Children from about six want to build something they know, make it move, and then write their own program for it. Schools and parents want the same pieces to make other models next week.

We need a programmable building kit. Its lead model is a steam locomotive on wheels, with working side rods, that runs forward and back on tables and hard floors. A separate handheld coding pad commands it with no lead between the two. The child builds and rebuilds the model by hand. Children will hold the wheels, push the running model along, and plug the charging lead into any opening it fits. None of this may do damage.

We mould plastics and buy in our electronics. This is a middle-priced product. Every new shape costs us a tool, so shapes should serve many places. Factory labour goes only into the powered units.

| Need | Target or limit |
|---|---|
| Volume | 20,000 kits a year |
| Locomotive, ready to run, leads included | at most 175 x 135 x 125 mm |
| Locomotive mass | at most 300 g |
| Speed on a level floor | 0.07 to 0.2 m/s |
| Driving time per charge | at least 1.5 h |
| Pad size | at most 150 x 115 x 22 mm |
| Pad time per charge | at least 30 h |
| Commands with a key of their own | at least 25 |
| Force to join or part two pieces | at most 25 N |
| Child's push or pull on a piece | 30 N without breakage |
| Pushed along by hand | 0.5 m/s without damage |
| Fits sets already owned | holes 8 mm apart, 4.8 mm pins |
| Charging | 5 V, USB-C lead |
| Standards | EN 71-1, EN IEC 62115 |

The designer's answer:

**What a child does to it**

Four cases govern the design. A 30 N push may land on one loose beam or one wheel. A hand may hold the wheels while the motor pulls. A hand may push the model at 0.5 m/s and turn the motor into a generator. And every joint must be made and undone many times without tools.

**One grid and one joint**

The 8 mm pitch is given, so each beam fills one 8 mm layer. Beams are 7.8 mm thick along the holes and 7.6 mm wide. The 4.8 mm pins are given too, but not how they hold. Friction alone would fade as the plastic creeps, so the pins also snap in.

A pin's ribs measure 4.93 mm in a 4.85 mm hole, which removes the rattle. Its 5.6 mm barbs open into a recess at the far mouth. They are ramped both ways, so the joint also comes apart: an estimated 16 N in and 17 N out. Such fits need mould accuracy of about 0.02 mm.

A solid beam would be slow to cool and prone to sink marks. Pockets 2.9 mm deep in both faces leave a 2 mm web. The longest beam has 11 holes. With 30 N in the middle of its 80 mm span, the moment is 30 x 80 / 4 = 600 N mm. The section through a hole has a modulus of about 21 mm³, so the stress is 29 MPa, which ABS carries.

**Wheels and rods**

The wheels are 36-tooth, module 1 gears, 38 mm across, so they also serve as gears in other models. The axles stand 80 mm apart, ten pitches, and an 11-hole beam spans exactly that. The same moulding is therefore sill, footplate and coupling rod.

The crank pins sit 12 mm from the axle. At the bottom of its stroke the rod clears the floor by 19 - 12 - 3.8 = 3.2 mm. If both rods reached dead centre together, they could not turn the rear axle. The two sides are set 90 degrees apart, so one always has leverage. A jammed rear axle puts about 0.15 N m / 0.012 m = 12.5 N into the rod that has full leverage.

The axles are crosses, 4.65 mm over the tips, and run directly in round beam holes. That saves bearings and costs 0.2 mm of play. With 30 N pressing down on one wheel, 8 mm outside its carrier, the moment is 240 N mm and the stress about 34 MPa.

Acetal, which yields near 65 MPa, would carry that. But a sideways push or pull at the wheel's rim gives 30 x 19 = 570 N mm, or up to 81 MPa, and the longest axle, gripped at one end and bent at the other, sees 30 x 64 / 7 = 274 MPa. The two longer kinds of axle are therefore stainless steel, cold-drawn to a yield point of at least 350 MPa and to within 0.02 mm. They are bought in, cut and chamfered, and cost more than moulded ones. The shortest axle is still acetal. Gripped at one end it sees only 30 x 8 / 7 = 34 MPa, but a child can put a wheel on it too, and a push at the rim then gives the same 81 MPa. The axle pin, the stud axle and the ABS angle connector end in the same cross, so this holds for them as well. Steel gives less in a hole than acetal does, so the force to push a wheel on and the wear of the beam holes have to be tested.

**Where the motor can lie**

A motor in line with the front axle would need no angle drive. But the wheels' inner faces are 56 mm apart and the module is 62 mm long. It therefore lies lengthwise between the sills and drives the front axle through two identical 20-tooth bevel gears.

**Getting from 6,000 to 66 rpm**

A size 130 can motor turns at about 6,000 rpm on 3.4 V and gives 3 mN m at stall. The wheels need about 66 rpm, or 91 to 1.

- A worm would do it in one step, but a child pushing the model would load a gear that cannot turn back.
- Two planetary stages need 9.5 to 1 each. With a 12-tooth sun that means a ring of about 103 teeth, 41 mm across at module 0.4.
- Three stages of 12, 15 and 42 teeth give 4.5 each and 91 together, inside a housing of 23.8 x 25 mm.

At an assumed 55% efficiency, stall gives 0.003 x 91 x 0.55 = 0.15 N m at the axle. The wheels slip much earlier, at about 0.27 kg x 9.81 x 0.5 x 0.019 m = 0.025 N m for a friction of 0.5. The rated 0.04 N m therefore covers all driving.

At stall, each planet peg of the last stage carries 0.15 / (3 x 0.0054) = 9.3 N. Acting 1.6 mm out on a 2 mm peg, that makes 19 MPa. Planets are acetal, and suns and rings nylon, so that unlike plastics rub.

**Held wheels, pushed wheels, wrong sockets**

A resettable fuse on the motor's board holds 0.25 A and opens at a stall. If the wheels grip while the model is pushed at 0.5 m/s, the motor turns at about 22,900 rpm and generates about 12 V. A 5.1 V Zener diode loads it and is meant to protect the driver. A diode behind each module port keeps a charger out.

The motor's flat cable comes with its plug moulded on. The plug's 10.6 x 5.6 mm grip passes through the body's 11.2 x 7 mm outlet. The strain relief's 14 x 9.2 mm flange cannot, so it takes a pull on the cable.

**The controller as a building block**

The controller measures 55.8 x 39.8 x 23.8 mm and has 22 pin sockets round its base, so it is part of the structure. A wall round the 550 mAh cell is meant to stop an axle that is poked through a socket. At the cell's ends an upper axle strikes it 9.9 mm above the floor, and 30 N gives 30 x 9.9 = 297 N mm. About 16 mm of the wall's length resists. At 1.5 mm thick it would see 50 MPa, too much for ABS, so the ends are 2.5 mm thick and see 18 MPa. On the long sides the pins' tips leave only 0.3 mm, and the wall is 1.5 mm thick. There the upper axles strike the corners, which the ends back up, and the lower ones strike the wall's foot.

A pierced cell can burn, so the wall must be shown before release to hold an axle pushed with 30 N; if it gives way, it has to be thicker. On the long sides the cell would then have to be narrower, yet hold at least 280 mA x 1.5 h = 420 mAh. Three keys work tactile switches. Two ports serve modules, and a third charges the cell.

**Fifty keys on the pad**

Thirty-two coloured command keys, eight oval keys and two clusters of five make 50. Fifty soldered switches would work. One silicone mat instead gives every key its spring and its contact. The price is 50 carbon pills laid into the mould for each mat. Keys stand 1.2 mm proud and travel 0.9 mm, so a pressed key never sinks below the face.

**What moulding asks of the shapes**

At 20,000 kits, with most shapes used more than once in each, injection moulding suits every rigid plastic piece. The mat is pressed, and the two longer kinds of axle are cut from one drawn steel profile. Beams and housings are ABS; pins, short axles and kit gears are acetal. Plain beams part in the middle with 0.6 degrees of draft each way and need no side cores. Holes in a second direction do, so they are kept to the blocks, connectors, panels, fairings, frames and housings that turn a corner.

**Assembly and service**

The factory stacks the gear stages on the motor's cap, adds the motor with its pinion, board and cable, and welds the body on. The controller is laid into its lid and closed with two screws, the pad into its front with six. Their cells plug in and can be replaced. The welded motor is exchanged whole.

The child pins the sills to the motor, then adds axle carriers, axles, nose, hood, controller, cab, roof and chimney. Wheels, rods and the cable come last.

**Check against the brief**

| Target | Verdict |
|---|---|
| Volume | suits moulding; 54 moulded shapes and a drawn steel profile are a large outlay, not costed |
| Locomotive size | met: about 156 x 120 x 111 mm with the cable, of 175 x 135 x 125 allowed |
| Mass | about 266 g estimated, of which the steel in the longer axles adds about 16 g over acetal; to be weighed |
| Speed | 66 rpm, or 6.9 rad/s, x 0.019 m = 0.13 m/s; about 0.08 estimated at rated torque on a low cell, close to the limit; to be tested |
| Driving time | 550 mAh / 280 mA = 2 h; to be tested |
| Pad size | met: 135 x 101 x 19.2 mm over the keys, of 150 x 115 x 22 allowed |
| Pad time | 900 mAh / 20 mA = 45 h; to be tested |
| Commands | met: 32, at least 25 needed |
| Joining force | 11 to 22 N a joint estimated for acetal axles, highest for wheels on axles; a steel axle gives less and may take a wheel past 25 N, and the ribs in the wheel's hole would then have to be lower; a piece on several pins exceeds 25 N unless it is worked on and off one pin at a time; to be tested. Question to the buyer before release: may the 25 N count for each pin? Weaker barbs would hold the model less firmly |
| 30 N | missed for long beams gripped at one end and bent at the other: 30 x 32 / 21 = 46 MPa with 5 holes, about where ABS yields, 30 x 48 / 21 = 69 MPa with 7, 30 x 80 / 21 = 114 MPa with 11; beams held at both ends, and the two longer kinds of axle, hold by calculation; missed too for a wheel on the shortest axle, pushed or pulled sideways at its rim: up to 81 MPa in acetal that yields near 65, and as much in the axle ends of the axle pin, the stud axle and the ABS angle connector; all other pieces to be tested. Before tools are cut, the shortest axle needs the same steel as the longer ones, about 5 g more in the locomotive, and long beams and the pieces with those axle ends need a stronger plastic; which grade bears these loads and keeps the fits has to be worked out and tested, and may cost more |
| Hand push | not shown: about 6.7 V estimated against the driver's 7 V is too close; the diode's voltage at the generated current has to be worked out, and a lower diode chosen if needed; to be tested |
| Existing sets | met in size: 8 mm pitch, 4.85 mm holes, 4.8 mm pins; the grip in other makers' pieces to be tested |
| Charging | USB-C sockets on controller and pad; charging from 5 V to be tested |
| Standards | to be tested |

The model doesn't have these changes yet: its long beams and angle connectors are still ABS, and its shortest axles, axle pins and stud axle are still acetal.

The weak spots are accepted trade-offs. The nose hangs only about 1.6 mm above the floor and will catch on carpet. The cable loops about 30 mm outside the rods. The wheels have no tyres. The motor has no encoder, so a programmed distance depends on time and on the cell's charge.

design.py (build123d, millimetres) builds the pieces and their assembly, and ends with product, the parts list, where each made piece names the folder of its shop programs. Its other words: bodies: what moves as one, the first standing still; joins: how the copies of a body hold; joints: a tree, each at 0 in the pose drawn; holds_by: the pair that keeps a setting, or hand, or load; stops: copies that meet at the end of a range; loops: pins that close a linkage; couples: gears, screws, belts and cables; rolls: how it runs on the floor; cables: drawn only; order: each copy with the way it comes from, and how far; show: about six seconds of the product at work; along: threaded on before the wire is fixed; beside: lies by the product; yearly: how many are made in a year; spec: the ratings, loads, sizes and flows of such a product; drives: what moves each axis. Part 1 of 3:

FILE: design.py
import math
from functools import cache

from build123d import *


# Studless beam system; its friction fits need holes, pins and axles made within 0.02
PITCH = 8
THICK = 7.8  # along a hole
WIDE = 7.6
HOLE = 4.85
RECESS = 6.0
LAND = 6.2  # the plain length of a hole between its two recesses
RING = 7.2  # the wall round a hole, as the pockets leave it
SKIN = 1.2
POCKET_LONG, POCKET_DEEP = 4.2, 2.9
CROSS, CROSS_ARM, CROSS_LEAD = 4.75, 1.9, 1.0  # free on an axle's tips and on its flanks, which carry the torque
CROSS_GRIP, CROSS_RIB_WIDE, CROSS_RIB_LONG = 4.58, 0.8, 1.5  # two opposite ribs hold the axle: on acetal a bush slides at 11 N, a wheel or gear at 22; on steel to be tested
SLIT = 1.0
EDGE = 0.2
DRAFT = 0.6
FRAME_HOLES = (7, 5)

# Pins and axles
PIN, SMOOTH_PIN = 4.8, 4.65
PIN_RIB, PIN_RIB_WIDE = 4.93, 0.8  # the ribs are tight in a hole
BARB, BARB_LONG, BARB_RAMP = 5.6, 0.75, 0.3  # ramped both ways, so that a child can part the pieces: 16 N in, 17 N out
COLLAR, COLLAR_LONG = 5.8, 1.4
COLLAR_FLAT = 2.45  # from the axis; the gate lies on this flat, clear of the recess
PIN_BORE, PIN_STAR, PIN_SLIT, SLIT_DEEP = 2.2, 3.0, 1.1, 5.6
PIN_REACH = 7.9
STUB = 3.9
STUD_REACH = 7.6  # the gate on its end stays off a blind hole's floor
AXLE, AXLE_ARM, AXLE_LEAD = 4.65, 1.85, 0.6  # 0.07 tight between a cross hole's ribs, 0.2 free in a round hole
DIMPLE, DIMPLE_DEEP = 1.2, 1.5

# Panels
PANEL_HOLES = 5
PANEL_RUN, PANEL_DROP = 2 * PITCH, PITCH  # from the upper edge's holes to the lower edge's
PANEL_WALL = 1.4
PANEL_COVE = PANEL_WALL / 2  # the radius in the corners of the pockets and the hollow
RELIEF = 1.2  # the slot that a pin's barbs open into
NOSE_LEAN = 22.5
FAIRING_TOP, FAIRING_TIP = 12.1, 52  # down from the nose's pivot
FAIRING_ROWS = ((FAIRING_TOP, 27.7), (26, 27.8), (40, 26.4), (54, 23.4))  # down from the pivot, half width
FAIRING_FLAT, FAIRING_BACK, FAIRING_WALL, FAIRING_SLANT = 10, 11.7, 1.35, 10
FOOT_LEAN = 3  # the mould's halves shut on each other along the open foot
SCALLOP_END, SCALLOP_R, SCALLOP_DEEP = 27, 5, 2.2
DISH, DISH_FLARE = 7.4, 14
EYE_FLUTES, EYE_FLUTE_WIDE = 5.5, 1.2

# Kit gears, module 1
MODULE, PRESSURE_ANGLE, BACKLASH = 1, 20, 0.16
WHEEL_TEETH, WHEEL_RIM, WHEEL_RIB, WHEEL_BOSS, WHEEL_EYE = 36, 29, 1.2, 7, 7.7
CRANK, CRANK_LEAN = 12, 12
CROWN = 2.4  # the straight middle of a double bevel tooth
BEVEL_TEETH, BEVEL_D, BEVEL_DISC, BEVEL_THICK, BEVEL_APEX = 20, 21.2, 1.0, 3.8, 11.9
WHEELBASE = 10 * PITCH

# Motor module
MOTOR_WIDE, MOTOR_HIGH, MOTOR_LONG, MOTOR_CORNER = 23.8, 25, 55.8, 3
CAP_LONG, WALL, LAP = 16, 2, 1
FINE_MODULE, SUN_TEETH, PLANET_TEETH, RING_TEETH, FINE_BACKLASH = 0.4, 12, 15, 42, 0.07
STAGES, PLANETS = 3, 3
STAGE_LONG, GEAR_WIDE, CARRIER_THICK, CARRIER_D = 4.4, 3, 1.2, 14.4
GEARBOX_AT = 7.9
PEG, RUNNING = 2, 0.2
PINION_WIDE = 2.4  # narrower than the planets, so that its gate's vestige clears the can
OUTPUT_D = 7
RING_WIDE, RING_HIGH, RING_CORNER = 19.4, 20.6, 5
SEAT_THICK = 1.6
GATE_GROOVE = (3, 0.5)  # wide, deep: the way for the gates of the rings and the seat
CAN_D, CAN_FLATS, CAN_LONG, CAN_NOSE, CAN_NOSE_LONG, CAN_TAIL, CAN_TAIL_LONG = 20, 15, 25, 6, 1.6, 10, 2  # size 130
SHAFT, SHAFT_LONG, SHAFT_FLAT = 2, 9.5, 1.5
TAG, TAG_AT, TAG_PITCH, TAG_HOLE = (1.2, 0.3, 3.8), 6.6, 3.4, 1.5
DRIVER_ARMS, DRIVER_THICK = ((18.4, 8), (7.2, 19)), 1  # the driver board is a cross between the pin sockets
CHAMBER = 6  # the narrow end of the body, in which the cable is wired
OUTLET, OUTLET_AT, CABLE_AT = (7, 11.2, 2.8), 2.8, 5.6  # the plug passes through the outlet
STOP_FLANGE, STOP_THICK, STOP_FOOT, STOP_BOOT = (9.2, 14, 3), 2, (6, 3, 0.6), (6.4, 3, 1.4)

# Controller
BOX_LONG, BOX_WIDE, BOX_HIGH, BOX_CORNER, BOX_SPLIT = 55.8, 39.8, 23.8, 4, 15.9
BOARD_THICK, BOARD_LONG, BOARD_WIDE = 1.6, 50, 35
PORT_AT, PORT_SUNK, PORT_GAP = 9, 0.4, 0.15  # USB Type-C lets a mouth lie 0.45 under the wall
PORT_TAB, PORT_OVERHANG, PORT_SLIDE = 11, 1.15, 0.6  # the board's tab under a socket, and how far the board slides to seat the sockets
USB_WIDE, USB_HIGH, USB_MOUTH, USB_DEEP = 8.94, 3.26, (8.34, 2.56), 6.2  # USB Type-C receptacle
USB_LONG, MODULE_SOCKET_LONG = 6.8, 7.35  # with 6 contacts to charge, with 16 for a module
USB_PLUG, USB_PLUG_LONG = (8.25, 2.4), 6.65  # USB Type-C plug
GRIP, GRIP_LONG, TAIL, TAIL_LONG = (10.6, 5.6), 16, (7.4, 4), 5.5
KEY_AT, KEY_SIZE, KEY_CORNER, KEY_PROUD, KEY_GAP, KEY_FLANGE = 17, 6.6, 2.2, 0.3, 0.15, 1
SWITCH, PLUNGER, SWITCH_TRAVEL = (2.8, 4.2, 1.9), 1.8, 0.25
KEY_PLAY, KEY_RECESS, PAD_KEY_PLAY = 0.3, 0.8, 0.1
GATE_ROOM = 0.8  # free beyond a key's flange and the window's edge, for the vestige of their gates
SCREW, SCREW_LONG, SCREW_HEAD, PILOT, SCREW_CLEAR, BOSS, WELL = 2.2, 10, 3.9, 1.75, 2.4, 4.6, 4.8
BOX_SCREWS = ((0, 14.3), (0, -14.3))
BOX_CELL, CELL_PLAY, GUARD, GUARD_END, FOAM = (32, 20, 10), 0.3, 1.5, 2.5, 1  # the guard's ends take an axle high above the floor
CELL_SOCKET, CELL_SOCKET_AT, NOTCH = (5.4, 4.5, 1.6), (-8, -14.3), 6
LEAD_D, LEAD_PITCH, LEAD_BEND = 0.8, 1.2, 4
LAMP_AT, SOUND_AT, VENT = 10, 6, 2
CORES, CORE_D = 4, 1.2

# Coding pad
PAD_WIDE, PAD_HIGH, PAD_CORNER, PAD_EDGE = 135, 101, 9, 1.5
PAD_THICK, PAD_SPLIT = 18, 8.5
PAD_COVE = WALL / 2  # the radius between floor and walls
PAD_BOARD_AT, PAD_BOARD_GAP = 10.1, 0.5
VIEW, VIEW_AT, VIEW_CORNER = (58, 30), 26, 1.5
DISPLAY, WINDOW_THICK, WINDOW_LIP = (64, 36, 2.8), 1, 1.5
WINDOW_GATE, KEY_GATE = 8, 2  # wide
DISPLAY_FOAM = (40, 20, 2)  # squeezed by a quarter
KEY_COLUMNS, KEY_PITCH, ROW_PITCH = 8, 15.8, 10
COMMAND_KEY, COMMAND_CORNER, OVAL_KEY = (11.6, 7.5), 1.8, (11.6, 6.5)
CLUSTER_AT, CLUSTER, CLUSTER_FLAT, CENTRE_KEY, ARROW_DOME = 48.7, 24.4, 10, 8.7, 9
KEY_WEB, WEB_THICK, WEB_REACH, ARROW_WALL = 1.2, 1, 15, 1  # the sunk webs between a cluster's five keys
PAD_KEY_PROUD, KEY_WALL, KEY_STEM = 1.2, 1.2, 2.4
MAT_THICK, DOME_D, DOME_TOP, DOME_HIGH, DOME_WEB, DOME_TRAVEL = 1, 6.8, 4, 3.4, 0.6, 0.9
PILL_D, PILL_THICK = 2.5, 0.5
AIR_GROOVE = (1, 0.3)
PAD_LAMP, PAD_LAMP_D = (39.4, 9), 1.4
PAD_SCREWS = ((-60, 43), (60, 43), (-60, 8.5), (60, 8.5), (-31.6, -45.3), (31.6, -45.3))
PAD_CELL, PAD_CELL_AT, PAD_PORT_AT, PAD_SOCKET_AT = (52, 34, 5), (-24, -20), -46, (-24, 10)
PAD_LEAD_BEND, PAD_LEAD_TURN = 7, 32
PAD_POSTS = ((-47.4, 12), (47.4, 12), (0, 5), (15.8, -25), (47.4, -25), (-55.3, -25))
RIBBON_NOTCH, RIBBON_SOCKET, RIBBON_AT = (12, 3), (8.1, 5.6, 2), 39.6
PAD_STANDS_AT, PAD_TURN = (-116, 42), 40

HALF, RADIUS = THICK / 2, WIDE / 2
SLOPE = math.tan(math.radians(DRAFT))
WHEEL_R = MODULE * (WHEEL_TEETH + 2) / 2
ORBIT = FINE_MODULE * (SUN_TEETH + PLANET_TEETH) / 2
STAGE_RATIO = 1 + RING_TEETH / SUN_TEETH
SEAT_AT = GEARBOX_AT + STAGES * STAGE_LONG + 0.1
CAN_AT = SEAT_AT + SEAT_THICK
DRIVER_AT = CAN_AT + CAN_LONG + CAN_TAIL_LONG
TAGS = [(x * TAG_PITCH / 2, -TAG_AT) for x in (1, -1)]
BOARD_AT = BOX_SPLIT
BOARD_TOP = BOARD_AT + BOARD_THICK
PORT_MOUTH = BOX_LONG / 2 - PORT_SUNK
PORT_HIGH = BOARD_TOP + USB_HIGH / 2  # a USB Type-C grip of the full 6.5 clears the footplate
PORT_OPENING = (USB_WIDE + 2 * PORT_GAP, USB_HIGH + 2 * PORT_GAP)
PAD_BOARD_TOP = PAD_BOARD_AT + BOARD_THICK
PAD_CEILING = PAD_THICK - WALL
PAD_BOARD = (PAD_WIDE - 2 * (WALL + PAD_BOARD_GAP), PAD_HIGH - 2 * (WALL + PAD_BOARD_GAP))
BOX_SCREW_AT, PAD_SCREW_AT = BOX_HIGH - 1.8 - SCREW_LONG, PAD_THICK - 1.6 - SCREW_LONG
MODULE_PORTS, CHARGE_AT = [(PORT_MOUTH, PORT_AT), (PORT_MOUTH, -PORT_AT)], (-PORT_MOUTH, -PORT_AT)
BOX_PORTS = [*MODULE_PORTS, CHARGE_AT]
PAD_PORT = (PAD_PORT_AT, PAD_HIGH / 2 - PORT_SUNK)
PANEL_HALF = PANEL_HOLES * PITCH / 2 - 0.1
PANEL_R = RADIUS + (PANEL_RUN**2 + PANEL_DROP**2) / (2 * PANEL_DROP)
BOX_KEYS = [(KEY_AT, n * PITCH) for n in (-1, 0, 1)]
KEY_XS = [(n - (KEY_COLUMNS - 1) / 2) * KEY_PITCH for n in range(KEY_COLUMNS)]
OVAL_KEYS = [(x, 0) for x in KEY_XS]
KEY_COLOURS = ("RRRRRRPP", "RRRRRRRP", "YYGGGGGP", "YYGGGGGP")
COMMAND_KEYS = {(x, -row * ROW_PITCH): colour for row, line in enumerate(KEY_COLOURS, 1) for x, colour in zip(KEY_XS, line)}
CLUSTERS = [(-CLUSTER_AT, VIEW_AT), (CLUSTER_AT, VIEW_AT)]
ARROW_DOMES = [(ARROW_DOME, 0), (0, ARROW_DOME), (-ARROW_DOME, 0), (0, -ARROW_DOME)]
DOMES = [*OVAL_KEYS, *COMMAND_KEYS, *((x + u, y + v) for x, y in CLUSTERS for u, v in [(0, 0), *ARROW_DOMES])]
X, Y, Z = Vector(1, 0, 0), Vector(0, 1, 0), Vector(0, 0, 1)
LOW = (Align.CENTER, Align.CENTER, Align.MIN)


# Features that the pieces share


def turned(points):
    """A solid of revolution about Z, from (radius, z) points."""
    with BuildPart() as body:
        with BuildSketch(Plane.XZ):
            Polygon(*points, align=None)
        revolve(axis=Axis.Z)
    return body.part


def drafted(outline, start, end, lean=DRAFT):
    """An outline extruded along Z from start to end; it shrinks on the way by lean."""
    way = Z * (1 if end > start else -1)
    with BuildPart() as body:
        extrude(Plane.XY.offset(start) * outline, amount=abs(end - start), dir=way)
        if lean:
            draft([face for face in body.faces() if abs(face.normal_at().Z) < 0.5], Plane(Z * start, z_dir=way), lean)
    return body.part


def rounded(wide, high, corner=0, at=(0, 0)):
    with BuildSketch() as outline:
        with Locations(at):
            RectangleRounded(wide, high, corner) if corner else Rectangle(wide, high)
    return outline.sketch


def between(x, y):
    return rounded(abs(x[1] - x[0]), abs(y[1] - y[0]), at=(sum(x) / 2, sum(y) / 2))


def oval(long, wide):
    with BuildSketch() as outline:
        SlotOverall(long, wide)
    return outline.sketch


def post(d, start, end, lean=DRAFT):
    """A round boss or core pin that is d across at start."""
    return turned([(0, start), (d / 2, start), (d / 2 - abs(end - start) * math.tan(math.radians(lean)), end), (0, end)])


def polar(r, degrees):
    return Vector(r, 0).rotate(Axis.Z, degrees)


def cross(across, arm):
    with BuildSketch() as section:
        Rectangle(across + 1, arm)
        Rectangle(arm, across + 1)
        Circle(across / 2, mode=Mode.INTERSECT)
    return section.sketch


@cache
def pin_hole():
    """A round hole along Z, with a recess at each mouth for a pin's collar or barbs."""
    mouth = HOLE / 2 + LAND / 2 * SLOPE
    side = [(mouth, LAND / 2), (RECESS / 2, LAND / 2), (RECESS / 2 + SLOPE, PITCH / 2), (0, PITCH / 2)]
    return turned([*((r, -z) for r, z in reversed(side)), (HOLE / 2, 0), *side])


@cache
def pin_socket():
    """A round hole that is entered from +Z only; the barbs open behind its land."""
    return turned([(0, -PITCH / 2), (HOLE / 2, -PITCH / 2), (HOLE / 2, -LAND / 2), (HOLE / 2 + LAND * SLOPE / 2, LAND / 2), (RECESS / 2, LAND / 2), (RECESS / 2, PITCH / 2), (0, PITCH / 2)])


def cross_ribs(low, high):
    """The two ribs in the ends of a cross hole's arms on Y, ramped off at their sides and beyond low and high."""
    crest, root, ramp = CROSS_GRIP / 2, CROSS_GRIP / 2 + 0.4, 1
    side, edge = CROSS_RIB_WIDE / 2, math.sqrt(crest**2 - (CROSS_RIB_WIDE / 2) ** 2)
    with BuildPart() as ribs:
        add(turned([(root, low - ramp), (root, high + ramp), (crest, high), (crest, low)]))
        with BuildSketch():
            Polygon((0, edge - side / 2), (side + ramp, edge + ramp / 2), (-side - ramp, edge + ramp / 2), align=None)
            mirror(about=Plane.XZ)
        extrude(amount=PITCH, both=True, mode=Mode.INTERSECT)
    return ribs.part


@cache
def cross_hole(half=HALF, blind=False):
    """A cross hole along Z with a lead-in at each mouth; a blind one is entered from +Z, and its ribs run to its floor."""
    with BuildPart() as cutter:
        loft([Plane.XY.offset(half - CROSS_LEAD) * cross(CROSS, CROSS_ARM), Plane.XY.offset(half) * cross(CROSS + 0.35, CROSS_ARM + 0.3)], ruled=True)
        if not blind:
            mirror(about=Plane.XY)
        extrude(Plane.XY.offset(half - CROSS_LEAD) * cross(CROSS, CROSS_ARM), amount=-(2 * half + 0.2 - CROSS_LEAD if blind else 2 * (half - CROSS_LEAD)))
        add(cross_ribs(-half - 1, AXLE_LEAD + CROSS_RIB_LONG - half) if blind else cross_ribs(-CROSS_RIB_LONG / 2, CROSS_RIB_LONG / 2), mode=Mode.SUBTRACT)
    return cutter.part


@cache
def pocket():
    """The waisted pockets in both faces between two holes that lie along X."""
    with BuildSketch() as outline:
        Rectangle(POCKET_LONG, WIDE - 2 * SKIN)
        with GridLocations(PITCH, 0, 2, 1):
            Circle(RING / 2 - 0.1, mode=Mode.SUBTRACT)
    with BuildPart() as cutter:
        add(drafted(outline.sketch, HALF, HALF - POCKET_DEEP))
        mirror(about=Plane.XY)
    return cutter.part


def run(corners):
    """Every grid cell on the way through the given corners."""
    cells = [corners[0]]
    for x, y in corners[1:]:
        while cells[-1] != (x, y):
            u, v = cells[-1]
            cells.append((u + (x > u) - (x < u), v + (y > v) - (y < v)))
    return cells


def holes(cells, crossed=()):
    """The holes along Z in a run of cells and the pockets between them; a cross hole is slit so that it springs."""
    cutters = [Pos(Vector(cell) * PITCH) * (cross_hole() if cell in crossed else pin_hole()) for cell in cells]
    for a, b in zip(cells, cells[1:]):
        place = Location((Vector(a) + Vector(b)) * PITCH / 2, (0, 0, 90 * (a[0] == b[0])))
        cutters.append(place * pocket())
        for end in {a, b} & set(crossed):
            way = (Vector(end) - Vector(b if end == a else a)).dot(place.x_axis.direction)
            cutters += [place * drafted(between((0, way * PITCH / 2), (-SLIT / 2, SLIT / 2)), z * HALF, z * (HALF - POCKET_DEEP), 0) for z in (1, -1)]
    return cutters


def plank(outline):
    """A beam's body, drafted both ways from the parting in its middle."""
    with BuildPart() as body:
        add([drafted(outline, 0, z * HALF) for z in (1, -1)])
        fillet([edge for edge in body.edges() if abs(edge.center().Z) > HALF - 0.01], EDGE)
    return body.part


def bar(corners):
    with BuildSketch() as outline:
        for a, b in zip(corners, corners[1:]):
            SlotCenterPoint((Vector(a) + Vector(b)) * PITCH / 2, Vector(b) * PITCH, WIDE)
        if len(corners) > 2:
            inside = Vector(corners[1]) * PITCH + sum((Vector(end) - Vector(corners[1])).normalized() for end in corners[::2]) * RADIUS
            fillet(outline.vertices().sort_by_distance(inside)[0], 0.4)
    return outline.sketch


# Beams, blocks and connectors


def beam(*corners, crossed=()):
    with BuildPart() as part:
        add(plank(bar(corners)))
        add(holes(run(corners), crossed), mode=Mode.SUBTRACT)
    return part.part


def make_beam_2():
    return beam((0, 0), (1, 0))


def make_link():
    return beam((0, 0), (1, 0), crossed=[(1, 0)])


def make_beam_3():
    return beam((0, 0), (2, 0))


def make_chimney_beam():
    return beam((0, 0), (2, 0), crossed=[(1, 0)])


def make_beam_5():
    return beam((0, 0), (4, 0))


def make_beam_7():
    return beam((0, 0), (6, 0))


def make_beam_11():
    return beam((0, 0), (10, 0))


def make_bent_beam():
    return beam((4, 0), (0, 0), (0, 2), crossed=[(4, 0)])


def make_elbow_beam():
    return beam((2, 0), (0, 0), (0, 2))


def cross_block(count):
    """count holes along Z, then one along Y."""
    end = count * PITCH
    with BuildPart() as part:
        add(plank(bar([(0, 0), (count + 1, 0)])))
        with BuildSketch(Plane.XZ):
            add(between((end, end + 2 * PITCH), (-PITCH, PITCH)))
            with Locations((end, 0)):
                Circle(HALF, mode=Mode.SUBTRACT)
        extrude(amount=PITCH, both=True, mode=Mode.SUBTRACT)
        add(holes(run([(0, 0), (count - 1, 0)])), mode=Mode.SUBTRACT)
        with Locations(Location((end, 0, 0), (90, 0, 0))):
            add(pin_hole(), mode=Mode.SUBTRACT)
    return part.part


def make_cross_block_3():
    return cross_block(2)


def make_cross_block_4():
    return cross_block(3)


def make_corner_block():
    """Two holes along Z in the foot, two along X in the upright."""
    with BuildPart() as part:
        add(plank(bar([(0, 0), (1, 0), (1, 3)])))
        with BuildSketch(Plane.YZ):
            add(between((2 * PITCH, 4 * PITCH), (-PITCH, PITCH)))
            with Locations((2 * PITCH, 0)):
                Circle(HALF, mode=Mode.SUBTRACT)
        extrude(amount=2 * PITCH, mode=Mode.SUBTRACT)
        add(holes([(0, 0), (1, 0)]), mode=Mode.SUBTRACT)
        with Locations(Plane((PITCH, PITCH, 0), Y, X)):
            add(holes([(0, 0), (1, 0)]), mode=Mode.SUBTRACT)
    return part.part


def frame_sides():
    """Each side of the frame: a plane on its centre line that faces out, and where its holes lie along it."""
    x, y = ((n - 1) / 2 * PITCH for n in FRAME_HOLES)
    return [*((Plane((s * x, 0, 0), Y, s * X), (-PITCH, 0, PITCH)) for s in (1, -1)), *((Plane((0, s * y, 0), X, s * Y), (-2 * PITCH, 0, 2 * PITCH)) for s in (1, -1))]


def make_frame():
    x, y = ((n - 1) / 2 * PITCH for n in FRAME_HOLES)
    with BuildSketch() as window:
        Rectangle(2 * x - WIDE, 2 * y - WIDE)
        for side, spots in frame_sides():
            with Locations(*(side.from_local_coords((u, 0, -LAND / 2 - 1)) for u in spots)):
                Rectangle(RECESS, 2, rotation=side.x_dir.get_angle(X))  # grooves for the inner recesses
    with BuildPart() as part:
        add(plank(rounded(2 * x + WIDE, 2 * y + WIDE, RADIUS)))
        add([drafted(window.sketch, z * HALF, 0) for z in (1, -1)], mode=Mode.SUBTRACT)
        with GridLocations(2 * PITCH, 2 * y, 4, 2):
            add(pin_hole(), mode=Mode.SUBTRACT)
        for side, spots in frame_sides():
            with BuildSketch(side.offset(HALF)):
                with Locations(*((u, 0) for u in spots)):
                    Rectangle(PITCH + 1, THICK - 2 * SKIN)
                    Circle(RING / 2 - 0.1, mode=Mode.SUBTRACT)
            extrude(amount=-POCKET_DEEP, mode=Mode.SUBTRACT)
            add([side * Pos(u, 0) * pin_socket() for u in spots], mode=Mode.SUBTRACT)
    return part.part


def connector(count, crossed=()):
    """A round end with a cross hole along X, which flares into a beam of count holes."""
    end = (count + 1) * PITCH
    with BuildPart() as part:
        add(plank(bar([(-1, 0), (count, 0)])))
        add(turned([(0, -HALF), (RADIUS - 0.35, -HALF), (RADIUS - 0.15, EDGE - HALF), (RADIUS - 0.15, -2), (RADIUS + 2, PITCH - 1), (RADIUS + 2, end), (0, end)]), rotation=(0, 90, 0), mode=Mode.INTERSECT)
        add(cross_hole(blind=True), rotation=(0, -90, 0), mode=Mode.SUBTRACT)
        add(holes(run([(1, 0), (count, 0)]), crossed), mode=Mode.SUBTRACT)
    return part.part


def make_connector_2():
    return connector(1)


def make_lamp_connector():
    return connector(1, crossed=[(1, 0)])


def make_connector_3():
    return connector(2, crossed=[(1, 0)])


def make_angle_connector():
    """A hub with two fluted arms: a cross hole along X, and a cross axle on the other arm."""
    socket, stub = (Plane((0, 0, 0), Z, polar(1, a)) for a in (0, 90 + NOSE_LEAN))
    with BuildPart() as part:
        add([post(WIDE, 0, z * HALF) for z in (1, -1)])
        for arm in (socket, stub):
            extrude(arm * cross(WIDE - EDGE, CROSS_ARM + 2 * SKIN), amount=PITCH + HALF)
        add(stub.offset(PITCH + HALF) * axle_end(PIN_REACH))  # a side core cannot leave at this angle, so the axle is moulded on
        add([socket.offset(PITCH) * cross_hole(blind=True), pin_hole()], mode=Mode.SUBTRACT)
    return part.part


def sleeve(half, waist, flange):
    with BuildPart() as body:
        r = RADIUS - 0.15
        side = [(waist / 2, half - flange - 0.3), (r, half - flange), (r, half - EDGE), (r - EDGE, half), (0, half)]
        add(turned([*((r, -z) for r, z in reversed(side)), *side]))
    return body.part


def make_spacer():
    with BuildPart() as part:
        add(sleeve(HALF, 7, 1.2))
        add(pin_hole(), mode=Mode.SUBTRACT)
    return part.part


def make_half_bush():
    with BuildPart() as part:
        add(sleeve(STUB / 2, 6.7, 1.1))
        Cylinder(HOLE / 2, STUB, mode=Mode.SUBTRACT)
        add([turned([(0, z * (STUB / 2 - 0.3)), (HOLE / 2, z * (STUB / 2 - 0.3)), (HOLE / 2 + 0.3, z * STUB / 2), (0, z * STUB / 2)]) for z in (1, -1)], mode=Mode.SUBTRACT)
    return part.part


def make_bush():
    with BuildPart() as part:
        add(sleeve(HALF, 7, 1.2))
        add(cross_hole(), mode=Mode.SUBTRACT)
    return part.part


# Pins and axles: along Z, with the collar at the origin


def shank(length, ribs=True):
    with BuildPart() as body:
        with BuildSketch():
            if ribs:
                Circle(PIN_RIB / 2)
                Rectangle(BARB, PIN_RIB_WIDE, mode=Mode.INTERSECT)
            Circle((PIN if ribs else SMOOTH_PIN) / 2)
        extrude(amount=length)
    return body.part


def prong(length=PIN_REACH, ribs=True):
    """A shank with a barb toward +X and one toward -X; the core slits it into four fingers."""
    r, catch = (PIN if ribs else SMOOTH_PIN) / 2, length - BARB_LONG
    crest = catch + BARB_RAMP
    with BuildPart() as end:
        add(turned([(0, catch), (HOLE / 2 + 0.05, catch), (BARB / 2, crest), (BARB / 2, crest + 0.05), (r - 0.1, length), (0, length)]))
        Box(BARB + 1, PIN_STAR + 0.4, 2 * length + 1, mode=Mode.INTERSECT)
        add([shank(catch, ribs), turned([(0, catch), (r, catch), (r, crest), (r - 0.2, length), (0, length)])])
    return end.part


def pin_core(tip, root, slit=True):
    """The star-shaped bore from a pin's tip to its root, and the slits that carry on the star's arms."""
    with BuildSketch() as star:
        add(cross(PIN_STAR, PIN_SLIT), rotation=45)
        Circle(PIN_BORE / 2)
    with BuildPart() as core:
        add(drafted(star.sketch, tip, root))
        if slit:
            add(drafted(Rot(Z=45) * cross(COLLAR + 0.6, PIN_SLIT), tip, tip - math.copysign(SLIT_DEEP, tip)))
    return core.part


def stub():
    with BuildPart() as end:
        add(shank(STUB))
        add(turned([(0, 0), (BARB / 2, 0), (BARB / 2, STUB - 0.7), (PIN / 2 - 0.2, STUB), (0, STUB)]), mode=Mode.INTERSECT)
    return end.part


def axle_end(length):
    with BuildPart() as end:
        extrude(cross(AXLE, AXLE_ARM), amount=length)
        add(turned([(0, 0), (AXLE / 2 + 0.1, 0), (AXLE / 2 + 0.1, length - AXLE_LEAD), (AXLE / 2 - 0.5, length), (0, length)]), mode=Mode.INTERSECT)
    return end.part


def pin(below, above, cores, collar=COLLAR_LONG):
    """Two ends on a collar; cores: the tip, root and slitting of each bore."""
    with BuildPart() as part:
        with Locations((0, 0, -COLLAR_LONG / 2)):
            Cylinder(COLLAR / 2, collar, align=LOW)
        split(bisect_by=Plane(Y * COLLAR_FLAT, z_dir=Y), keep=Keep.BOTTOM)
        add(below, rotation=(180, 0, 0))
        add(above)
        add([pin_core(*core) for core in cores], mode=Mode.SUBTRACT)
    return part.part


PIN_CORES = [(-PIN_REACH, 0), (PIN_REACH, 0)]
LONG_PIN_CORES = [(-PIN_REACH, PITCH / 2), (PIN_REACH + PITCH, PITCH / 2)]
SHORT_PIN_CORES = [(-PIN_REACH, 0), (STUB, 0, False)]
AXLE_PIN_CORES = [(-PIN_REACH, -1)]
STUD_CORES = [(STUB, SKIN, False)]


def make_pin():
    return pin(prong(), prong(), PIN_CORES)


def make_long_pin():
    return pin(prong(), prong(PIN_REACH + PITCH), LONG_PIN_CORES)


def make_smooth_pin():
    return pin(prong(ribs=False), prong(ribs=False), PIN_CORES)


def make_short_pin():
    return pin(prong(), stub(), SHORT_PIN_CORES)


def make_axle_pin():
    return pin(prong(), axle_end(PIN_REACH), AXLE_PIN_CORES, COLLAR_LONG / 2)


def make_stud_axle():
    with BuildPart() as part:
        add(axle_end(STUD_REACH), rotation=(180, 0, 0))
        add([stub(), stub().rotate(Axis.Z, 90)])  # four ribs grip the half bush
        add(pin_core(*STUD_CORES[0]), mode=Mode.SUBTRACT)
    return part.part


def axle(layers, moulded=False):
    """The longer axles are cut from a drawn steel profile; only a moulded one has dimples in its ends."""
    half = (layers - 2) * PITCH / 2 + PIN_REACH
    with BuildPart() as part:
        add(axle_end(half))
        mirror(about=Plane.XY)
        if moulded:
            with Locations((0, 0, half), (0, 0, -half)):
                Cylinder(DIMPLE / 2, 2 * DIMPLE_DEEP, mode=Mode.SUBTRACT)
    return part.part


def make_axle_2():
    return axle(2, moulded=True)


def make_axle_5():
    return axle(5)


def make_axle_9():
    return axle(9)


# Panels


def panel_crown(wall=0):
    """The panel's arc as a disc in the (y, z) plane; it touches the rings round both edges' holes."""
    with BuildSketch() as disc:
        with Locations((0, RADIUS - PANEL_R)):
            Circle(PANEL_R - wall)
    return disc.sketch


def panel_pocket():
    with BuildSketch() as outline:
        add(between((RING / 2 + 0.4, PANEL_RUN - RADIUS - SKIN / 2), (SKIN - RADIUS, RADIUS)))
        add(panel_crown(SKIN), mode=Mode.INTERSECT)
        fillet(outline.vertices(), PANEL_COVE)
    with BuildPart() as cutter:
        extrude(Plane.YZ.offset(PANEL_HALF) * outline.sketch, amount=1.6 - PITCH)
        fillet(cutter.edges().group_by(Axis.X)[0], PANEL_COVE - 0.1)
    return cutter.part


def panel_hollow(half_long, front):
    """The room under the panel's middle, open below."""
    with BuildPart() as room:
        add(drafted(between((-half_long, half_long), (LAND / 2 - 0.08, front)), -RADIUS, RADIUS))
        extrude(Plane.YZ * panel_crown(PANEL_WALL), amount=PANEL_HALF, both=True, mode=Mode.INTERSECT)
        fillet([edge for edge in room.edges() if edge.center().Z > 0.01 - RADIUS], PANEL_COVE)
    return room.part


def make_curved_panel():
    """Long in X. The upper edge's end holes lie on the X axis, the lower edge's PANEL_RUN along Y and PANEL_DROP lower."""
    edges, middle = [(0, 0), (PANEL_RUN, -PANEL_DROP)], PANEL_HALF - PITCH + 0.1
    lean, foot, front = RADIUS * SLOPE, -PANEL_DROP - RADIUS, PANEL_RUN + RADIUS
    heel = PANEL_RUN - RADIUS
    tangent = Vector(0, RADIUS - PANEL_R) + Vector(PANEL_RUN, PANEL_R - RADIUS - PANEL_DROP).normalized() * PANEL_R
    with BuildSketch(Plane.YZ) as ends:
        with BuildLine():
            Polyline((0, RADIUS), (0, -RADIUS), (heel - lean, -RADIUS), (heel, -PANEL_DROP), edges[1], tangent)
            RadiusArc(tangent, (0, RADIUS), -PANEL_R)
        make_face()
        with Locations(*edges):
            Circle(RADIUS)
    with BuildPart() as part:
        extrude(ends.sketch, amount=PANEL_HALF, both=True)
        with BuildSketch(Plane.YZ):
            add(between((-RADIUS, 0), (-RADIUS, RADIUS)))
            Polygon((heel, -PANEL_DROP), (heel + lean, foot), (front - lean, foot), (front, -PANEL_DROP), align=None)
        extrude(amount=middle, both=True)
        add(panel_hollow(middle - SKIN, heel - lean), mode=Mode.SUBTRACT)
        for side in (1, -1):
            land_end = side * (PANEL_HALF - HALF - LAND / 2)
            with BuildSketch(Plane.YZ, mode=Mode.PRIVATE) as reliefs:
                for y, z in edges:
                    with Locations((y, z)):
                        Circle(COLLAR / 2)
                    Polygon((y - COLLAR / 2, z), (y - RECESS / 2, z - RADIUS), (y + RECESS / 2, z - RADIUS), (y + COLLAR / 2, z), align=None)
                add(between((PANEL_RUN, front + 1), (foot, -PANEL_DROP)))
            slab = drafted(between((land_end + side * 0.12, land_end - side * (RELIEF + 0.12)), (-PITCH, front + 2)), foot, RADIUS)
            add(slab & extrude(reliefs.sketch, amount=side * PANEL_HALF, mode=Mode.PRIVATE), mode=Mode.SUBTRACT)
            add([Plane((side * (PANEL_HALF - HALF), y, z), Y, side * X) * pin_socket() for y, z in edges], mode=Mode.SUBTRACT)
            add(panel_pocket() if side > 0 else panel_pocket().mirror(Plane.YZ), mode=Mode.SUBTRACT)
            add(Plane((side * PITCH, 0, 0), X, -Y) * pin_socket(), mode=Mode.SUBTRACT)
        add(pin_hole(), mode=Mode.SUBTRACT)
        with Locations(*((x, PANEL_RUN) for x in (-PITCH, 0, PITCH))):  # blind holes for short pins
            add([post(HOLE + 0.06, foot, foot + STUB + 0.6), post(RECESS, foot, foot + 0.7)], mode=Mode.SUBTRACT)
    return part.part


def fairing_body(wall=0):
    """The fairing's outside, or the room under a wall. Y runs up the nose from its pivot and Z forward."""
    sections = []
    for down, half in FAIRING_ROWS:
        a, b = half - FAIRING_FLAT - wall, RADIUS + FAIRING_BACK + 1 - wall
        with BuildSketch(Plane.XZ.offset(down)) as section:
            with BuildLine():
                arc = EllipticalCenterArc((FAIRING_FLAT, -FAIRING_BACK - 1), a, b, start_angle=0, arc_size=90)
                Polyline(arc @ 1, (0, RADIUS - wall), (0, -FAIRING_BACK - 1), arc @ 0)
            make_face()
        sections.append(section.sketch)
    return loft(sections, mode=Mode.PRIVATE)


def fairing_limits():
    """The fairing's four flat cuts: the inner face, the top, the back and the slanted foot."""
    inner, far = PITCH - HALF, 4 * PITCH
    with BuildSketch() as plan:
        Polygon((inner, -FAIRING_TOP), (inner, -FAIRING_TIP), (far, (far - inner) * math.tan(math.radians(FAIRING_SLANT)) - FAIRING_TIP), (far, -FAIRING_TOP), align=None)
    with BuildPart() as limits:
        add(drafted(plan.sketch, -FAIRING_BACK, PITCH, 0))
        foot = Plane((inner, -FAIRING_TIP, -FAIRING_BACK), z_dir=polar(1, 90 + FAIRING_SLANT) - Z * math.tan(math.radians(FOOT_LEAN)))
        split(bisect_by=foot, keep=Keep.TOP)
    return limits.part


def fairing_scallop(more=0):
    """The hollow along the upper part of the inner edge."""
    with BuildPart() as scoop:
        with BuildSketch():
            SlotCenterPoint((SCALLOP_END / 2, 0), (0, 0), 2 * (SCALLOP_R + more))
            split(bisect_by=Plane.XZ)
        revolve(axis=Axis.X)
    return Location((PITCH - HALF - 0.5, -SCALLOP_END, RADIUS - SCALLOP_DEEP + SCALLOP_R), (0, 0, 90)) * scoop.part


def fairing_core_hole():
    return Plane((2 * PITCH, -FAIRING_TOP, -1.9), X, Y) * post(HOLE, 0, -5.4)


def make_left_fairing():
    inner, rail, top_end = PITCH - HALF, PITCH + LAND / 2, -2 * PITCH - LAND / 2
    eye = (3 * PITCH, -3 * PITCH)
    with BuildPart() as ribs:
        add(drafted(between((0, inner + FAIRING_WALL), (0, -2 * FAIRING_TIP)), RADIUS, -RADIUS))
        add(drafted(between((0, rail), (0, -5 * PITCH - RADIUS)), RADIUS, -RADIUS))
        add(drafted(between((0, 4 * PITCH), (0, -FAIRING_TOP - FAIRING_WALL - 0.2)), RADIUS, -FAIRING_BACK))
        add(drafted(between((0, 2 * PITCH), (0, -2 * PITCH - HALF - SKIN)), RADIUS, -RADIUS))
        add(drafted(between((2 * PITCH - RADIUS, 2 * PITCH + RADIUS), (0, top_end - 0.1)), RADIUS, -FAIRING_BACK))
        with Locations(eye):
            add([post(DISH + 6.4, RADIUS, HALF - PITCH - SKIN, DISH_FLARE - 3), post(WIDE + 0.3, RADIUS, -FAIRING_BACK)])
    with BuildPart() as part:
        add(fairing_body())
        add(fairing_body(FAIRING_WALL) - ribs.part, mode=Mode.SUBTRACT)
        add(fairing_limits(), mode=Mode.INTERSECT)
        add(drafted(between((inner + FAIRING_WALL, rail - SKIN), (-2 * PITCH - HALF - SKIN - 0.2, -4 * PITCH + RING / 2)), -RADIUS, 0.2), mode=Mode.SUBTRACT)
        add(fairing_scallop(), mode=Mode.SUBTRACT)
        with Locations(eye):
            add([post(DISH, HALF - PITCH, RADIUS, -DISH_FLARE), Pos(Z=-PITCH) * pin_hole()], mode=Mode.SUBTRACT)
            add(drafted(Rot(Z=45) * cross(EYE_FLUTES, EYE_FLUTE_WIDE), HALF - PITCH, -HALF - PITCH, 0), mode=Mode.SUBTRACT)
        add([Plane((PITCH, -n * PITCH, 0), Y, -X) * pin_socket() for n in (4, 5)], mode=Mode.SUBTRACT)
        add(Plane((PITCH, -2 * PITCH, 0), X, Y) * cross_hole(blind=True), mode=Mode.SUBTRACT)
        add([Plane((2 * PITCH, -2 * PITCH, -PITCH), X, Y) * pin_socket(), fairing_core_hole()], mode=Mode.SUBTRACT)
    return part.part


def make_right_fairing():
    with BuildPart() as part:
        add(make_left_fairing())
        mirror(about=Plane.YZ, mode=Mode.REPLACE)
    return part.part


# Gears


def toothed(count, flank):
    """A gear's outline with a tooth on X. flank: (radius, half angle) at the root, at the involute's start, at the pitch and at the tip."""
    rise, fall = ([polar(r, way * half) for r, half in flank] for way in (-1, 1))
    with BuildLine() as tooth:
        for side in (rise, fall):
            ThreePointArc(*side[-3:])
            if len(side) > 3:
                Line(*side[:2])
        Line(rise[-1], fall[-1])
        Line(fall[0], rise[0].rotate(Axis.Z, 360 / count))
    with BuildSketch() as outline:
        add(Face(Wire([edge.rotate(Axis.Z, 360 * n / count) for n in range(count) for edge in tooth.edges()])))
    return outline.sketch


def half_angle(module, count, r, thinned):
    """Half the angle that an involute tooth takes up at radius r."""
    pressure = math.radians(PRESSURE_ANGLE)
    roll = math.acos(min(1, module * count / 2 * math.cos(pressure) / r))
    return math.degrees((math.pi / 2 - thinned / module) / count + math.tan(pressure) - pressure - math.tan(roll) + roll)


def involute(module, count, thinned, addendum=1.0, dedendum=1.25):
    pitch = module * count / 2
    root, base = pitch - dedendum * module, pitch * math.cos(math.radians(PRESSURE_ANGLE))
    radii = [root, *[base] * (base > root + 0.25 * module), pitch, pitch + addendum * module]
    return [(r, half_angle(module, count, r, thinned)) for r in radii]


def double_bevel(count, face_scale):
    """Spur teeth in the middle that run off as cones to both faces."""
    flank = involute(MODULE, count, BACKLASH)
    middle, face = toothed(count, flank), toothed(count, [(r * face_scale, half * 0.8) for r, half in flank])
    return loft([Plane.XY.offset(z) * outline for z, outline in ((-HALF, face), (-CROWN / 2, middle), (CROWN / 2, middle), (HALF, face))], ruled=True, mode=Mode.PRIVATE)


def make_wheel():
    """The crank holes lie on X and Y."""
    cranks = [polar(CRANK, a) for a in (0, 90, 180, 270)]
    plain, crossed = [polar(PITCH, a) for a in (135, 315)], [Vector(), *(polar(PITCH, a) for a in (45, 225))]
    with BuildSketch() as pockets:
        Circle(WHEEL_RIM / 2)
        with Locations(*crossed):
            Circle(WHEEL_BOSS / 2, mode=Mode.SUBTRACT)
        with Locations(*cranks, *plain):
            Circle(WHEEL_EYE / 2, mode=Mode.SUBTRACT)
        for a in range(45, 360, 90):
            for end in (Vector(), polar(CRANK, a - 45), polar(CRANK, a + 45)):
                SlotCenterPoint((polar(PITCH, a) + end) / 2, end, WHEEL_RIB, mode=Mode.SUBTRACT)
    with BuildPart() as part:
        add(double_bevel(WHEEL_TEETH, 0.935))
        add([drafted(pockets.sketch, z * HALF, z * (HALF - POCKET_DEEP), 0) for z in (1, -1)], mode=Mode.SUBTRACT)
        with Locations(*cranks, *plain):
            add(pin_hole(), mode=Mode.SUBTRACT)
        with Locations(*crossed):
            add(cross_hole(), mode=Mode.SUBTRACT)
    return part.part


def make_gear_20():
    with BuildPart() as part:
        add(double_bevel(20, 0.85))
        add([turned([(RING / 2 - 0.1, z * HALF), (RING / 2, z * WALL / 2), (6.1, z * WALL / 2), (6.2, z * HALF)]) for z in (1, -1)], mode=Mode.SUBTRACT)
        add(cross_hole(), mode=Mode.SUBTRACT)
    return part.part


def make_gear_12():
    with BuildPart() as part:
        add(double_bevel(12, 0.82))
        add(cross_hole(), mode=Mode.SUBTRACT)
    return part.part


def make_bevel_gear():
    """A mitre gear on a disc, its back at z = 0 and the apex of its cones on Z."""
    back_cone = BEVEL_TEETH * math.sqrt(2)  # teeth of the spur gear that lies on the back cone
    slant = MODULE * back_cone / 2
    flank = [(math.tan(math.pi / 4 + math.atan(r / slant - 1)), half * math.sqrt(2)) for r, half in involute(MODULE, back_cone, BACKLASH, 0.9)]
    with BuildPart() as part:
        loft([Plane.XY.offset(z) * toothed(BEVEL_TEETH, [(r * (BEVEL_APEX - z), half) for r, half in flank]) for z in (BEVEL_DISC, BEVEL_THICK)], ruled=True)
        Cylinder(BEVEL_D / 2 - 0.1, BEVEL_THICK, align=LOW, mode=Mode.INTERSECT)
        Cylinder(BEVEL_D / 2, BEVEL_DISC, align=LOW)
        add(turned([(RING / 2 - 0.1, 0), (RING / 2, BEVEL_THICK - 1.8), (6, BEVEL_THICK - 1.8), (7.4, 0)]), mode=Mode.SUBTRACT)
        with Locations((0, 0, BEVEL_THICK / 2)):
            add(cross_hole(BEVEL_THICK / 2), mode=Mode.SUBTRACT)
    return part.part


# Housings


def cup_outside(wide, high, corner, mouth, end, edge):
    """A drafted housing half from its mouth to its closed end, with that end's edge rounded."""
    with BuildPart() as body:
        add(drafted(rounded(wide, high, corner), mouth, end))
        fillet([e for e in body.edges() if abs(e.center().Z - end) < 0.01], edge)
    return body.part


def cup_room(wide, high, corner, mouth, end, wall=WALL):
    return drafted(rounded(wide - 2 * wall, high - 2 * wall, corner - wall), mouth, end + math.copysign(wall, mouth - end))


def lip(wide, high, corner, mouth, way):
    """The inner half of a wall, standing on the mouth; it locates the other half of the housing."""
    with BuildPart() as rim:
        add(drafted(rounded(wide - WALL - 0.1, high - WALL - 0.1, corner - WALL / 2 - 0.05), mouth, mouth + way * (LAP - 0.1), 0))
        add(drafted(rounded(wide - 2 * WALL, high - 2 * WALL, corner - WALL), mouth, mouth + way * LAP, 0), mode=Mode.SUBTRACT)
    return rim.part


def rebate(wide, high, corner, mouth, way):
    return drafted(rounded(wide - WALL + 0.1, high - WALL + 0.1, corner - WALL / 2 + 0.05), mouth, mouth + way * LAP, 0)


def screw_well(seat, top):
    """The way in for a screw from below, up to the seat of its head and on through."""
    return turned([(0, 0), (WELL / 2 + seat * SLOPE, 0), (WELL / 2, seat), (SCREW_CLEAR / 2, seat), (SCREW_CLEAR / 2, top), (0, top)])


def pilot(mouth, seat):
    return turned([(0, mouth), (PILOT / 2 + 0.25, mouth), (PILOT / 2 + 0.03, mouth + 0.3), (PILOT / 2 - 0.03, seat + SCREW_LONG + 0.6), (0, seat + SCREW_LONG + 0.6)])


# Motor module: Z runs from the output face to the tail, Y is up

MOTOR_BOX = (MOTOR_WIDE, MOTOR_HIGH, MOTOR_CORNER)
MOTOR_FACE, MOTOR_TAIL = 0.1, 0.1 + MOTOR_LONG
MOTOR_END = MOTOR_TAIL + CHAMBER
LAND_END = PITCH - LAND / 2
QUARTERS = [(x, y) for x in (1, -1) for y in (1, -1)]


def motor_sockets(row):
    return [Plane((x * PITCH, y * PITCH, row), Y, x * X) for x, y in QUARTERS]


def socket_bosses(inner, start, end):
    """A boss for a pin socket in each corner of the housing."""
    return [drafted(between((x * inner, x * 2 * PITCH), (y * (PITCH - RADIUS + 0.1), y * 2 * PITCH)), start, end) for x, y in QUARTERS]


def flanks(inner, start, end):
    """All that lies further than inner to either side."""
    return [drafted(between((s * inner, s * 2 * PITCH), (-2 * PITCH, 2 * PITCH)), start, end) for s in (1, -1)]


def gate_grooves(start, end):
    """A groove along the housing's roof and one along its floor, so that a ring goes in either way round."""
    wide, deep = GATE_GROOVE
    return [drafted(rounded(wide, 2 * deep, deep - 0.1, (0, s * (MOTOR_HIGH / 2 - WALL))), start, end) for s in (1, -1)]


def make_motor_cap():
    floor = MOTOR_FACE + WALL
    with BuildPart() as part:
        add(cup_outside(*MOTOR_BOX, CAP_LONG, MOTOR_FACE, 0.6))
        add(cup_room(*MOTOR_BOX, CAP_LONG, MOTOR_FACE).cut(*socket_bosses(LAND_END, floor, GEARBOX_AT - 0.1)), mode=Mode.SUBTRACT)
        add([drafted(between((x * (LAND_END - RELIEF), x * LAND_END), (y * (PITCH - 2.4), y * (PITCH + 2.1))), floor, MOTOR_FACE + 1, 0) for x, y in QUARTERS], mode=Mode.SUBTRACT)
        add([socket * pin_socket() for socket in motor_sockets(MOTOR_FACE + HALF)], mode=Mode.SUBTRACT)
        add([rebate(*MOTOR_BOX, CAP_LONG, -1), *gate_grooves(CAP_LONG, GEARBOX_AT)], mode=Mode.SUBTRACT)
        add(post(OUTPUT_D + 2.8, floor, PITCH - 2))
        add(post(OUTPUT_D + RUNNING + 0.05, PITCH - 2, MOTOR_FACE), mode=Mode.SUBTRACT)
    return part.part


def make_motor_body():
    floor, inner, can_end = MOTOR_END - WALL, LAND_END - CHAMBER * SLOPE, CAN_AT + CAN_LONG + 0.1
    with BuildPart() as part:
        add(cup_outside(*MOTOR_BOX, CAP_LONG, MOTOR_END, 0.6))
        add(flanks(inner + WALL, MOTOR_END, MOTOR_TAIL), mode=Mode.SUBTRACT)
        add(cup_room(*MOTOR_BOX, CAP_LONG, MOTOR_END).cut(*socket_bosses(inner, floor, can_end), *flanks(inner, floor, MOTOR_TAIL - WALL)), mode=Mode.SUBTRACT)
        add([socket * pin_socket() for socket in motor_sockets(MOTOR_TAIL - HALF)], mode=Mode.SUBTRACT)
        add(lip(*MOTOR_BOX, CAP_LONG, -1))
        add([*gate_grooves(CAP_LONG, CAN_AT), drafted(rounded(GATE_GROOVE[0], MOTOR_HIGH), CAP_LONG, CAP_LONG - LAP, 0)], mode=Mode.SUBTRACT)
        rib = PITCH - RADIUS + 0.3
        add([drafted(between((x * (CAN_FLATS / 2 + 0.05), x * (MOTOR_WIDE / 2 - 1)), (y * rib, y * (rib + 1.6))), can_end, CAN_AT + 0.05) for x, y in QUARTERS])
        add(drafted(rounded(*OUTLET, (0, OUTLET_AT)), MOTOR_END, floor, 0), mode=Mode.SUBTRACT)
    return part.part


def ring_outside(long):
    with BuildPart() as body:
        extrude(Plane.XY.offset(long / 2) * rounded(RING_WIDE, RING_HIGH, RING_CORNER), amount=long / 2, both=True, taper=DRAFT)
    return body.part


def make_ring_gear():
    """Its flats key it in the housing; a tooth gap lies on X."""
    with BuildPart() as part:
        add(ring_outside(STAGE_LONG))
        extrude(toothed(RING_TEETH, involute(FINE_MODULE, RING_TEETH, -FINE_BACKLASH, 1.2, 0.7)), amount=STAGE_LONG, mode=Mode.SUBTRACT)
    return part.part


def make_motor_seat():
    with BuildPart() as part:
        add(ring_outside(SEAT_THICK))
        Cylinder((CAN_NOSE + RUNNING) / 2, SEAT_THICK, align=LOW, mode=Mode.SUBTRACT)
    return part.part


@cache
def fine_gear(count):
    return toothed(count, involute(FINE_MODULE, count, FINE_BACKLASH, 0.9))


def flatted(less=0):
    """The section of the motor's shaft, with its flat toward X."""
    with BuildSketch() as section:
        Circle((SHAFT - less) / 2)
        add(between((SHAFT_FLAT - (SHAFT + less) / 2, SHAFT), (-SHAFT, SHAFT)), mode=Mode.SUBTRACT)
    return section.sketch


def make_pinion():
    with BuildPart() as part:
        extrude(fine_gear(SUN_TEETH), amount=PINION_WIDE)
        extrude(flatted(0.04), amount=PINION_WIDE, mode=Mode.SUBTRACT)  # pressed on; the flat carries the torque
    return part.part


def make_planet():
    with BuildPart() as part:
        extrude(fine_gear(PLANET_TEETH), amount=GEAR_WIDE)
        Cylinder((PEG + RUNNING) / 2, GEAR_WIDE, align=LOW, mode=Mode.SUBTRACT)
    return part.part

def peg(long):
    return turned([(0, 0), (PEG / 2, 0), (PEG / 2, long - 0.3), (PEG / 2 - 0.3, long), (0, long)])


def carrier_disc():
    with BuildPart() as disc:
        Cylinder(CARRIER_D / 2, CARRIER_THICK, align=LOW)
        with Locations((0, 0, CARRIER_THICK)), PolarLocations(ORBIT, PLANETS):
            add(peg(GEAR_WIDE))
    return disc.part


def make_carrier():
    """Carries one stage's planets, and the sun of the next."""
    with BuildPart() as part:
        add(carrier_disc())
        extrude(fine_gear(SUN_TEETH), amount=-GEAR_WIDE - 0.1)
        Cylinder((SHAFT + RUNNING) / 2, 2 * STAGE_LONG, mode=Mode.SUBTRACT)
    return part.part


def make_output_carrier():
    """Its hub runs in the cap and takes a cross axle; its middle peg centres the next carrier."""
    hub = GEARBOX_AT - 0.1
    with BuildPart() as part:
        add(carrier_disc())
        add([post(OUTPUT_D, 0, -hub), Pos(Z=CARRIER_THICK) * peg(GEAR_WIDE + 0.8)])
        add(Plane((0, 0, hub / 2 - hub - 0.1), X, -Z) * cross_hole(hub / 2 - 0.1, blind=True), mode=Mode.SUBTRACT)
    return part.part


def make_motor_can():
    """A size 130 can with its front face at z = 0 and its solder tags at the back."""
    with BuildPart() as part:
        with BuildSketch():
            Circle(CAN_D / 2)
            Rectangle(CAN_FLATS, CAN_D + 1, mode=Mode.INTERSECT)
        extrude(amount=CAN_LONG)
        add([post(CAN_NOSE, 0, -CAN_NOSE_LONG, 0), post(CAN_TAIL, CAN_LONG, CAN_LONG + CAN_TAIL_LONG, 0)])
        with Locations(*((x, y, CAN_LONG) for x, y in TAGS)):
            Box(*TAG, align=LOW)
        add(post(SHAFT + 0.04, -CAN_NOSE_LONG, CAN_LONG, 0), mode=Mode.SUBTRACT)
    return part.part


def make_motor_shaft():
    with BuildPart() as part:
        add(post(SHAFT, -CAN_NOSE_LONG, CAN_LONG - 0.1, 0))
        extrude(Plane.XY.offset(-SHAFT_LONG) * flatted(), amount=SHAFT_LONG - CAN_NOSE_LONG)
    return part.part


def make_motor_board():
    """Lies on the can's tail, soldered to its two tags."""
    with BuildPart() as part:
        with BuildSketch() as outline:
            for arm in DRIVER_ARMS:
                Rectangle(*arm)
            fillet(outline.vertices(), 0.8)
            with Locations(*TAGS):
                Circle(TAG_HOLE / 2, mode=Mode.SUBTRACT)
        extrude(amount=DRIVER_THICK)
    return part.part


def make_cable_stop():
    """Moulded on the cable; z = 0 is the body's end. Its flange takes a pull to the wall, its foot a push to the board and the can."""
    wide, high, corner = OUTLET
    inside, way = -WALL - STOP_THICK, (0, CABLE_AT - OUTLET_AT)
    with BuildPart() as part:
        add(drafted(rounded(wide - RUNNING, high - RUNNING, corner - RUNNING / 2), 0, -WALL, 0))
        add(drafted(rounded(*STOP_FLANGE), -WALL, inside, 0))
        add(drafted(rounded(*STOP_FOOT), inside, DRIVER_AT + DRIVER_THICK + 0.1 - MOTOR_END))
        add(drafted(rounded(*STOP_BOOT, way), 0, STOP_BOOT[1], 2))
        add(drafted(Pos(way) * oval(CORES * CORE_D + 0.1, CORE_D + 0.1), inside, STOP_BOOT[1], 0), mode=Mode.SUBTRACT)
    return part.part


# Controller: the origin is the middle of its underside

BOX = (BOX_LONG, BOX_WIDE, BOX_CORNER)
KEY_SEAT = BOX_HIGH - WALL + KEY_RECESS


def box_columns():
    """The foot of each column of two pin sockets, facing out."""
    ends = [Plane((x * 3 * PITCH, y * PITCH, 0), Y, x * X) for x, y in QUARTERS]
    return ends + [Plane((x * 2 * PITCH, y * 2 * PITCH, 0), X, y * Y) for x, y in QUARTERS]


def box_rails():
    """The foot of each single socket in the lower row, between the columns."""
    ends = [Plane((s * 3 * PITCH, 0, 0), Y, s * X) for s in (1, -1)]
    return ends + [Plane((x * PITCH, y * 2 * PITCH, 0), X, y * Y) for x, y in QUARTERS]


def box_sockets():
    rows = [*((column, row) for column in box_columns() for row in (0, 1)), *((rail, 0) for rail in box_rails())]
    return [Plane(foot.origin + Z * (HALF + row * PITCH), foot.x_dir, foot.z_dir) for foot, row in rows]


def box_boss(foot, half_wide, top):
    corners = [foot.from_local_coords(p) for p in ((-half_wide, 0, -LAND / 2), (half_wide, 0, HALF))]
    return drafted(between([c.X for c in corners], [c.Y for c in corners]), WALL, top)


def port_slot(x, y, wide, top):
    """Room inside the wall at a port, from the seam up."""
    reach = PORT_MOUTH - PORT_SLIDE + 0.1
    return drafted(rounded(WALL, wide, at=(math.copysign(reach - WALL / 2, x), y)), BOX_SPLIT, top)


def charge_gate(inner, outer, less, top):
    """The way by which the charging socket enters the lid's wall; a tongue on the base shuts it."""
    return drafted(between((-inner, -outer), (CHARGE_AT[1] - PORT_OPENING[0] / 2 + less, CHARGE_AT[1] + PORT_OPENING[0] / 2 - less)), BOX_SPLIT, top, 0)


def cell_guard():
    """Locates the cell and keeps an axle that is pushed through a socket off it; the leads reach their socket by its notch."""
    long, wide = (size + 2 * CELL_PLAY for size in BOX_CELL[:2])
    top = BOARD_AT - 0.5
    with BuildPart() as guard:
        add(drafted(rounded(BOX_LONG - WALL, BOX_WIDE - WALL), WALL / 2, WALL, 0))
        add(drafted(rounded(long + 2 * GUARD_END, wide + 2 * GUARD, GUARD + 0.5), WALL, top))
        add([drafted(rounded(long, wide, 0.8), WALL, top, -DRAFT), drafted(rounded(NOTCH, 4 * GUARD, at=(CELL_SOCKET_AT[0], -wide / 2)), top, PITCH)], mode=Mode.SUBTRACT)
        bay, floor = guard.faces().filter_by(Plane.XY).filter_by_position(Axis.Z, WALL - 0.01, WALL + 0.01).sort_by(SortBy.AREA)
        fillet([*bay.edges(), *floor.inner_wires()[0].edges()], GUARD / 2)
    return guard.part


def make_controller_base():
    with BuildPart() as inside:
        add([box_boss(column, RADIUS, BOARD_AT) for column in box_columns()])
        add([box_boss(rail, RADIUS + WALL, HALF + RADIUS) for rail in box_rails()])
        for x, y in BOX_SCREWS:
            add(drafted(Pos(x, y + math.copysign(WALL, y)) * Rot(Z=90) * oval(WELL + 3 + 2 * WALL, WELL + 3), WALL, BOARD_AT))
        add(cell_guard())
    with BuildPart() as part:
        add(cup_outside(*BOX, BOX_SPLIT, 0, 0.6))
        add(cup_room(*BOX, BOX_SPLIT, 0) - inside.part, mode=Mode.SUBTRACT)
        add(lip(*BOX, BOX_SPLIT, 1))
        add([port_slot(x, y, PORT_TAB + 0.4, BOARD_TOP) for x, y in BOX_PORTS], mode=Mode.SUBTRACT)
        add(charge_gate(PORT_MOUTH - PORT_OVERHANG + PORT_GAP, BOX_LONG / 2, 0.1, PORT_HIGH - PORT_OPENING[1] / 2))  # the board could not go in past three closed ports
        add([socket * pin_socket() for socket in box_sockets()], mode=Mode.SUBTRACT)
        with Locations(*BOX_SCREWS):
            add(screw_well(BOX_SCREW_AT, BOARD_AT), mode=Mode.SUBTRACT)
    return part.part


def port_plane(x, y):
    """The mouth of a socket in the controller, facing out."""
    return Plane((x, y, PORT_HIGH), Y, X * math.copysign(1, x))


def lid_openings():
    """The ports, in which the sockets' noses lie, and the holes for the lamp and the sounder."""
    ports = [port_plane(x, y) * drafted(oval(*PORT_OPENING), -PORT_SLIDE, WALL, 0) for x, y in BOX_PORTS]
    gate = charge_gate(PORT_MOUTH - PORT_SLIDE, PORT_MOUTH + WALL, 0, PORT_HIGH)
    return [*ports, gate, *(port_plane(-PORT_MOUTH, y) * post(VENT, -WALL, WALL, 0) for y in (LAMP_AT, SOUND_AT))]
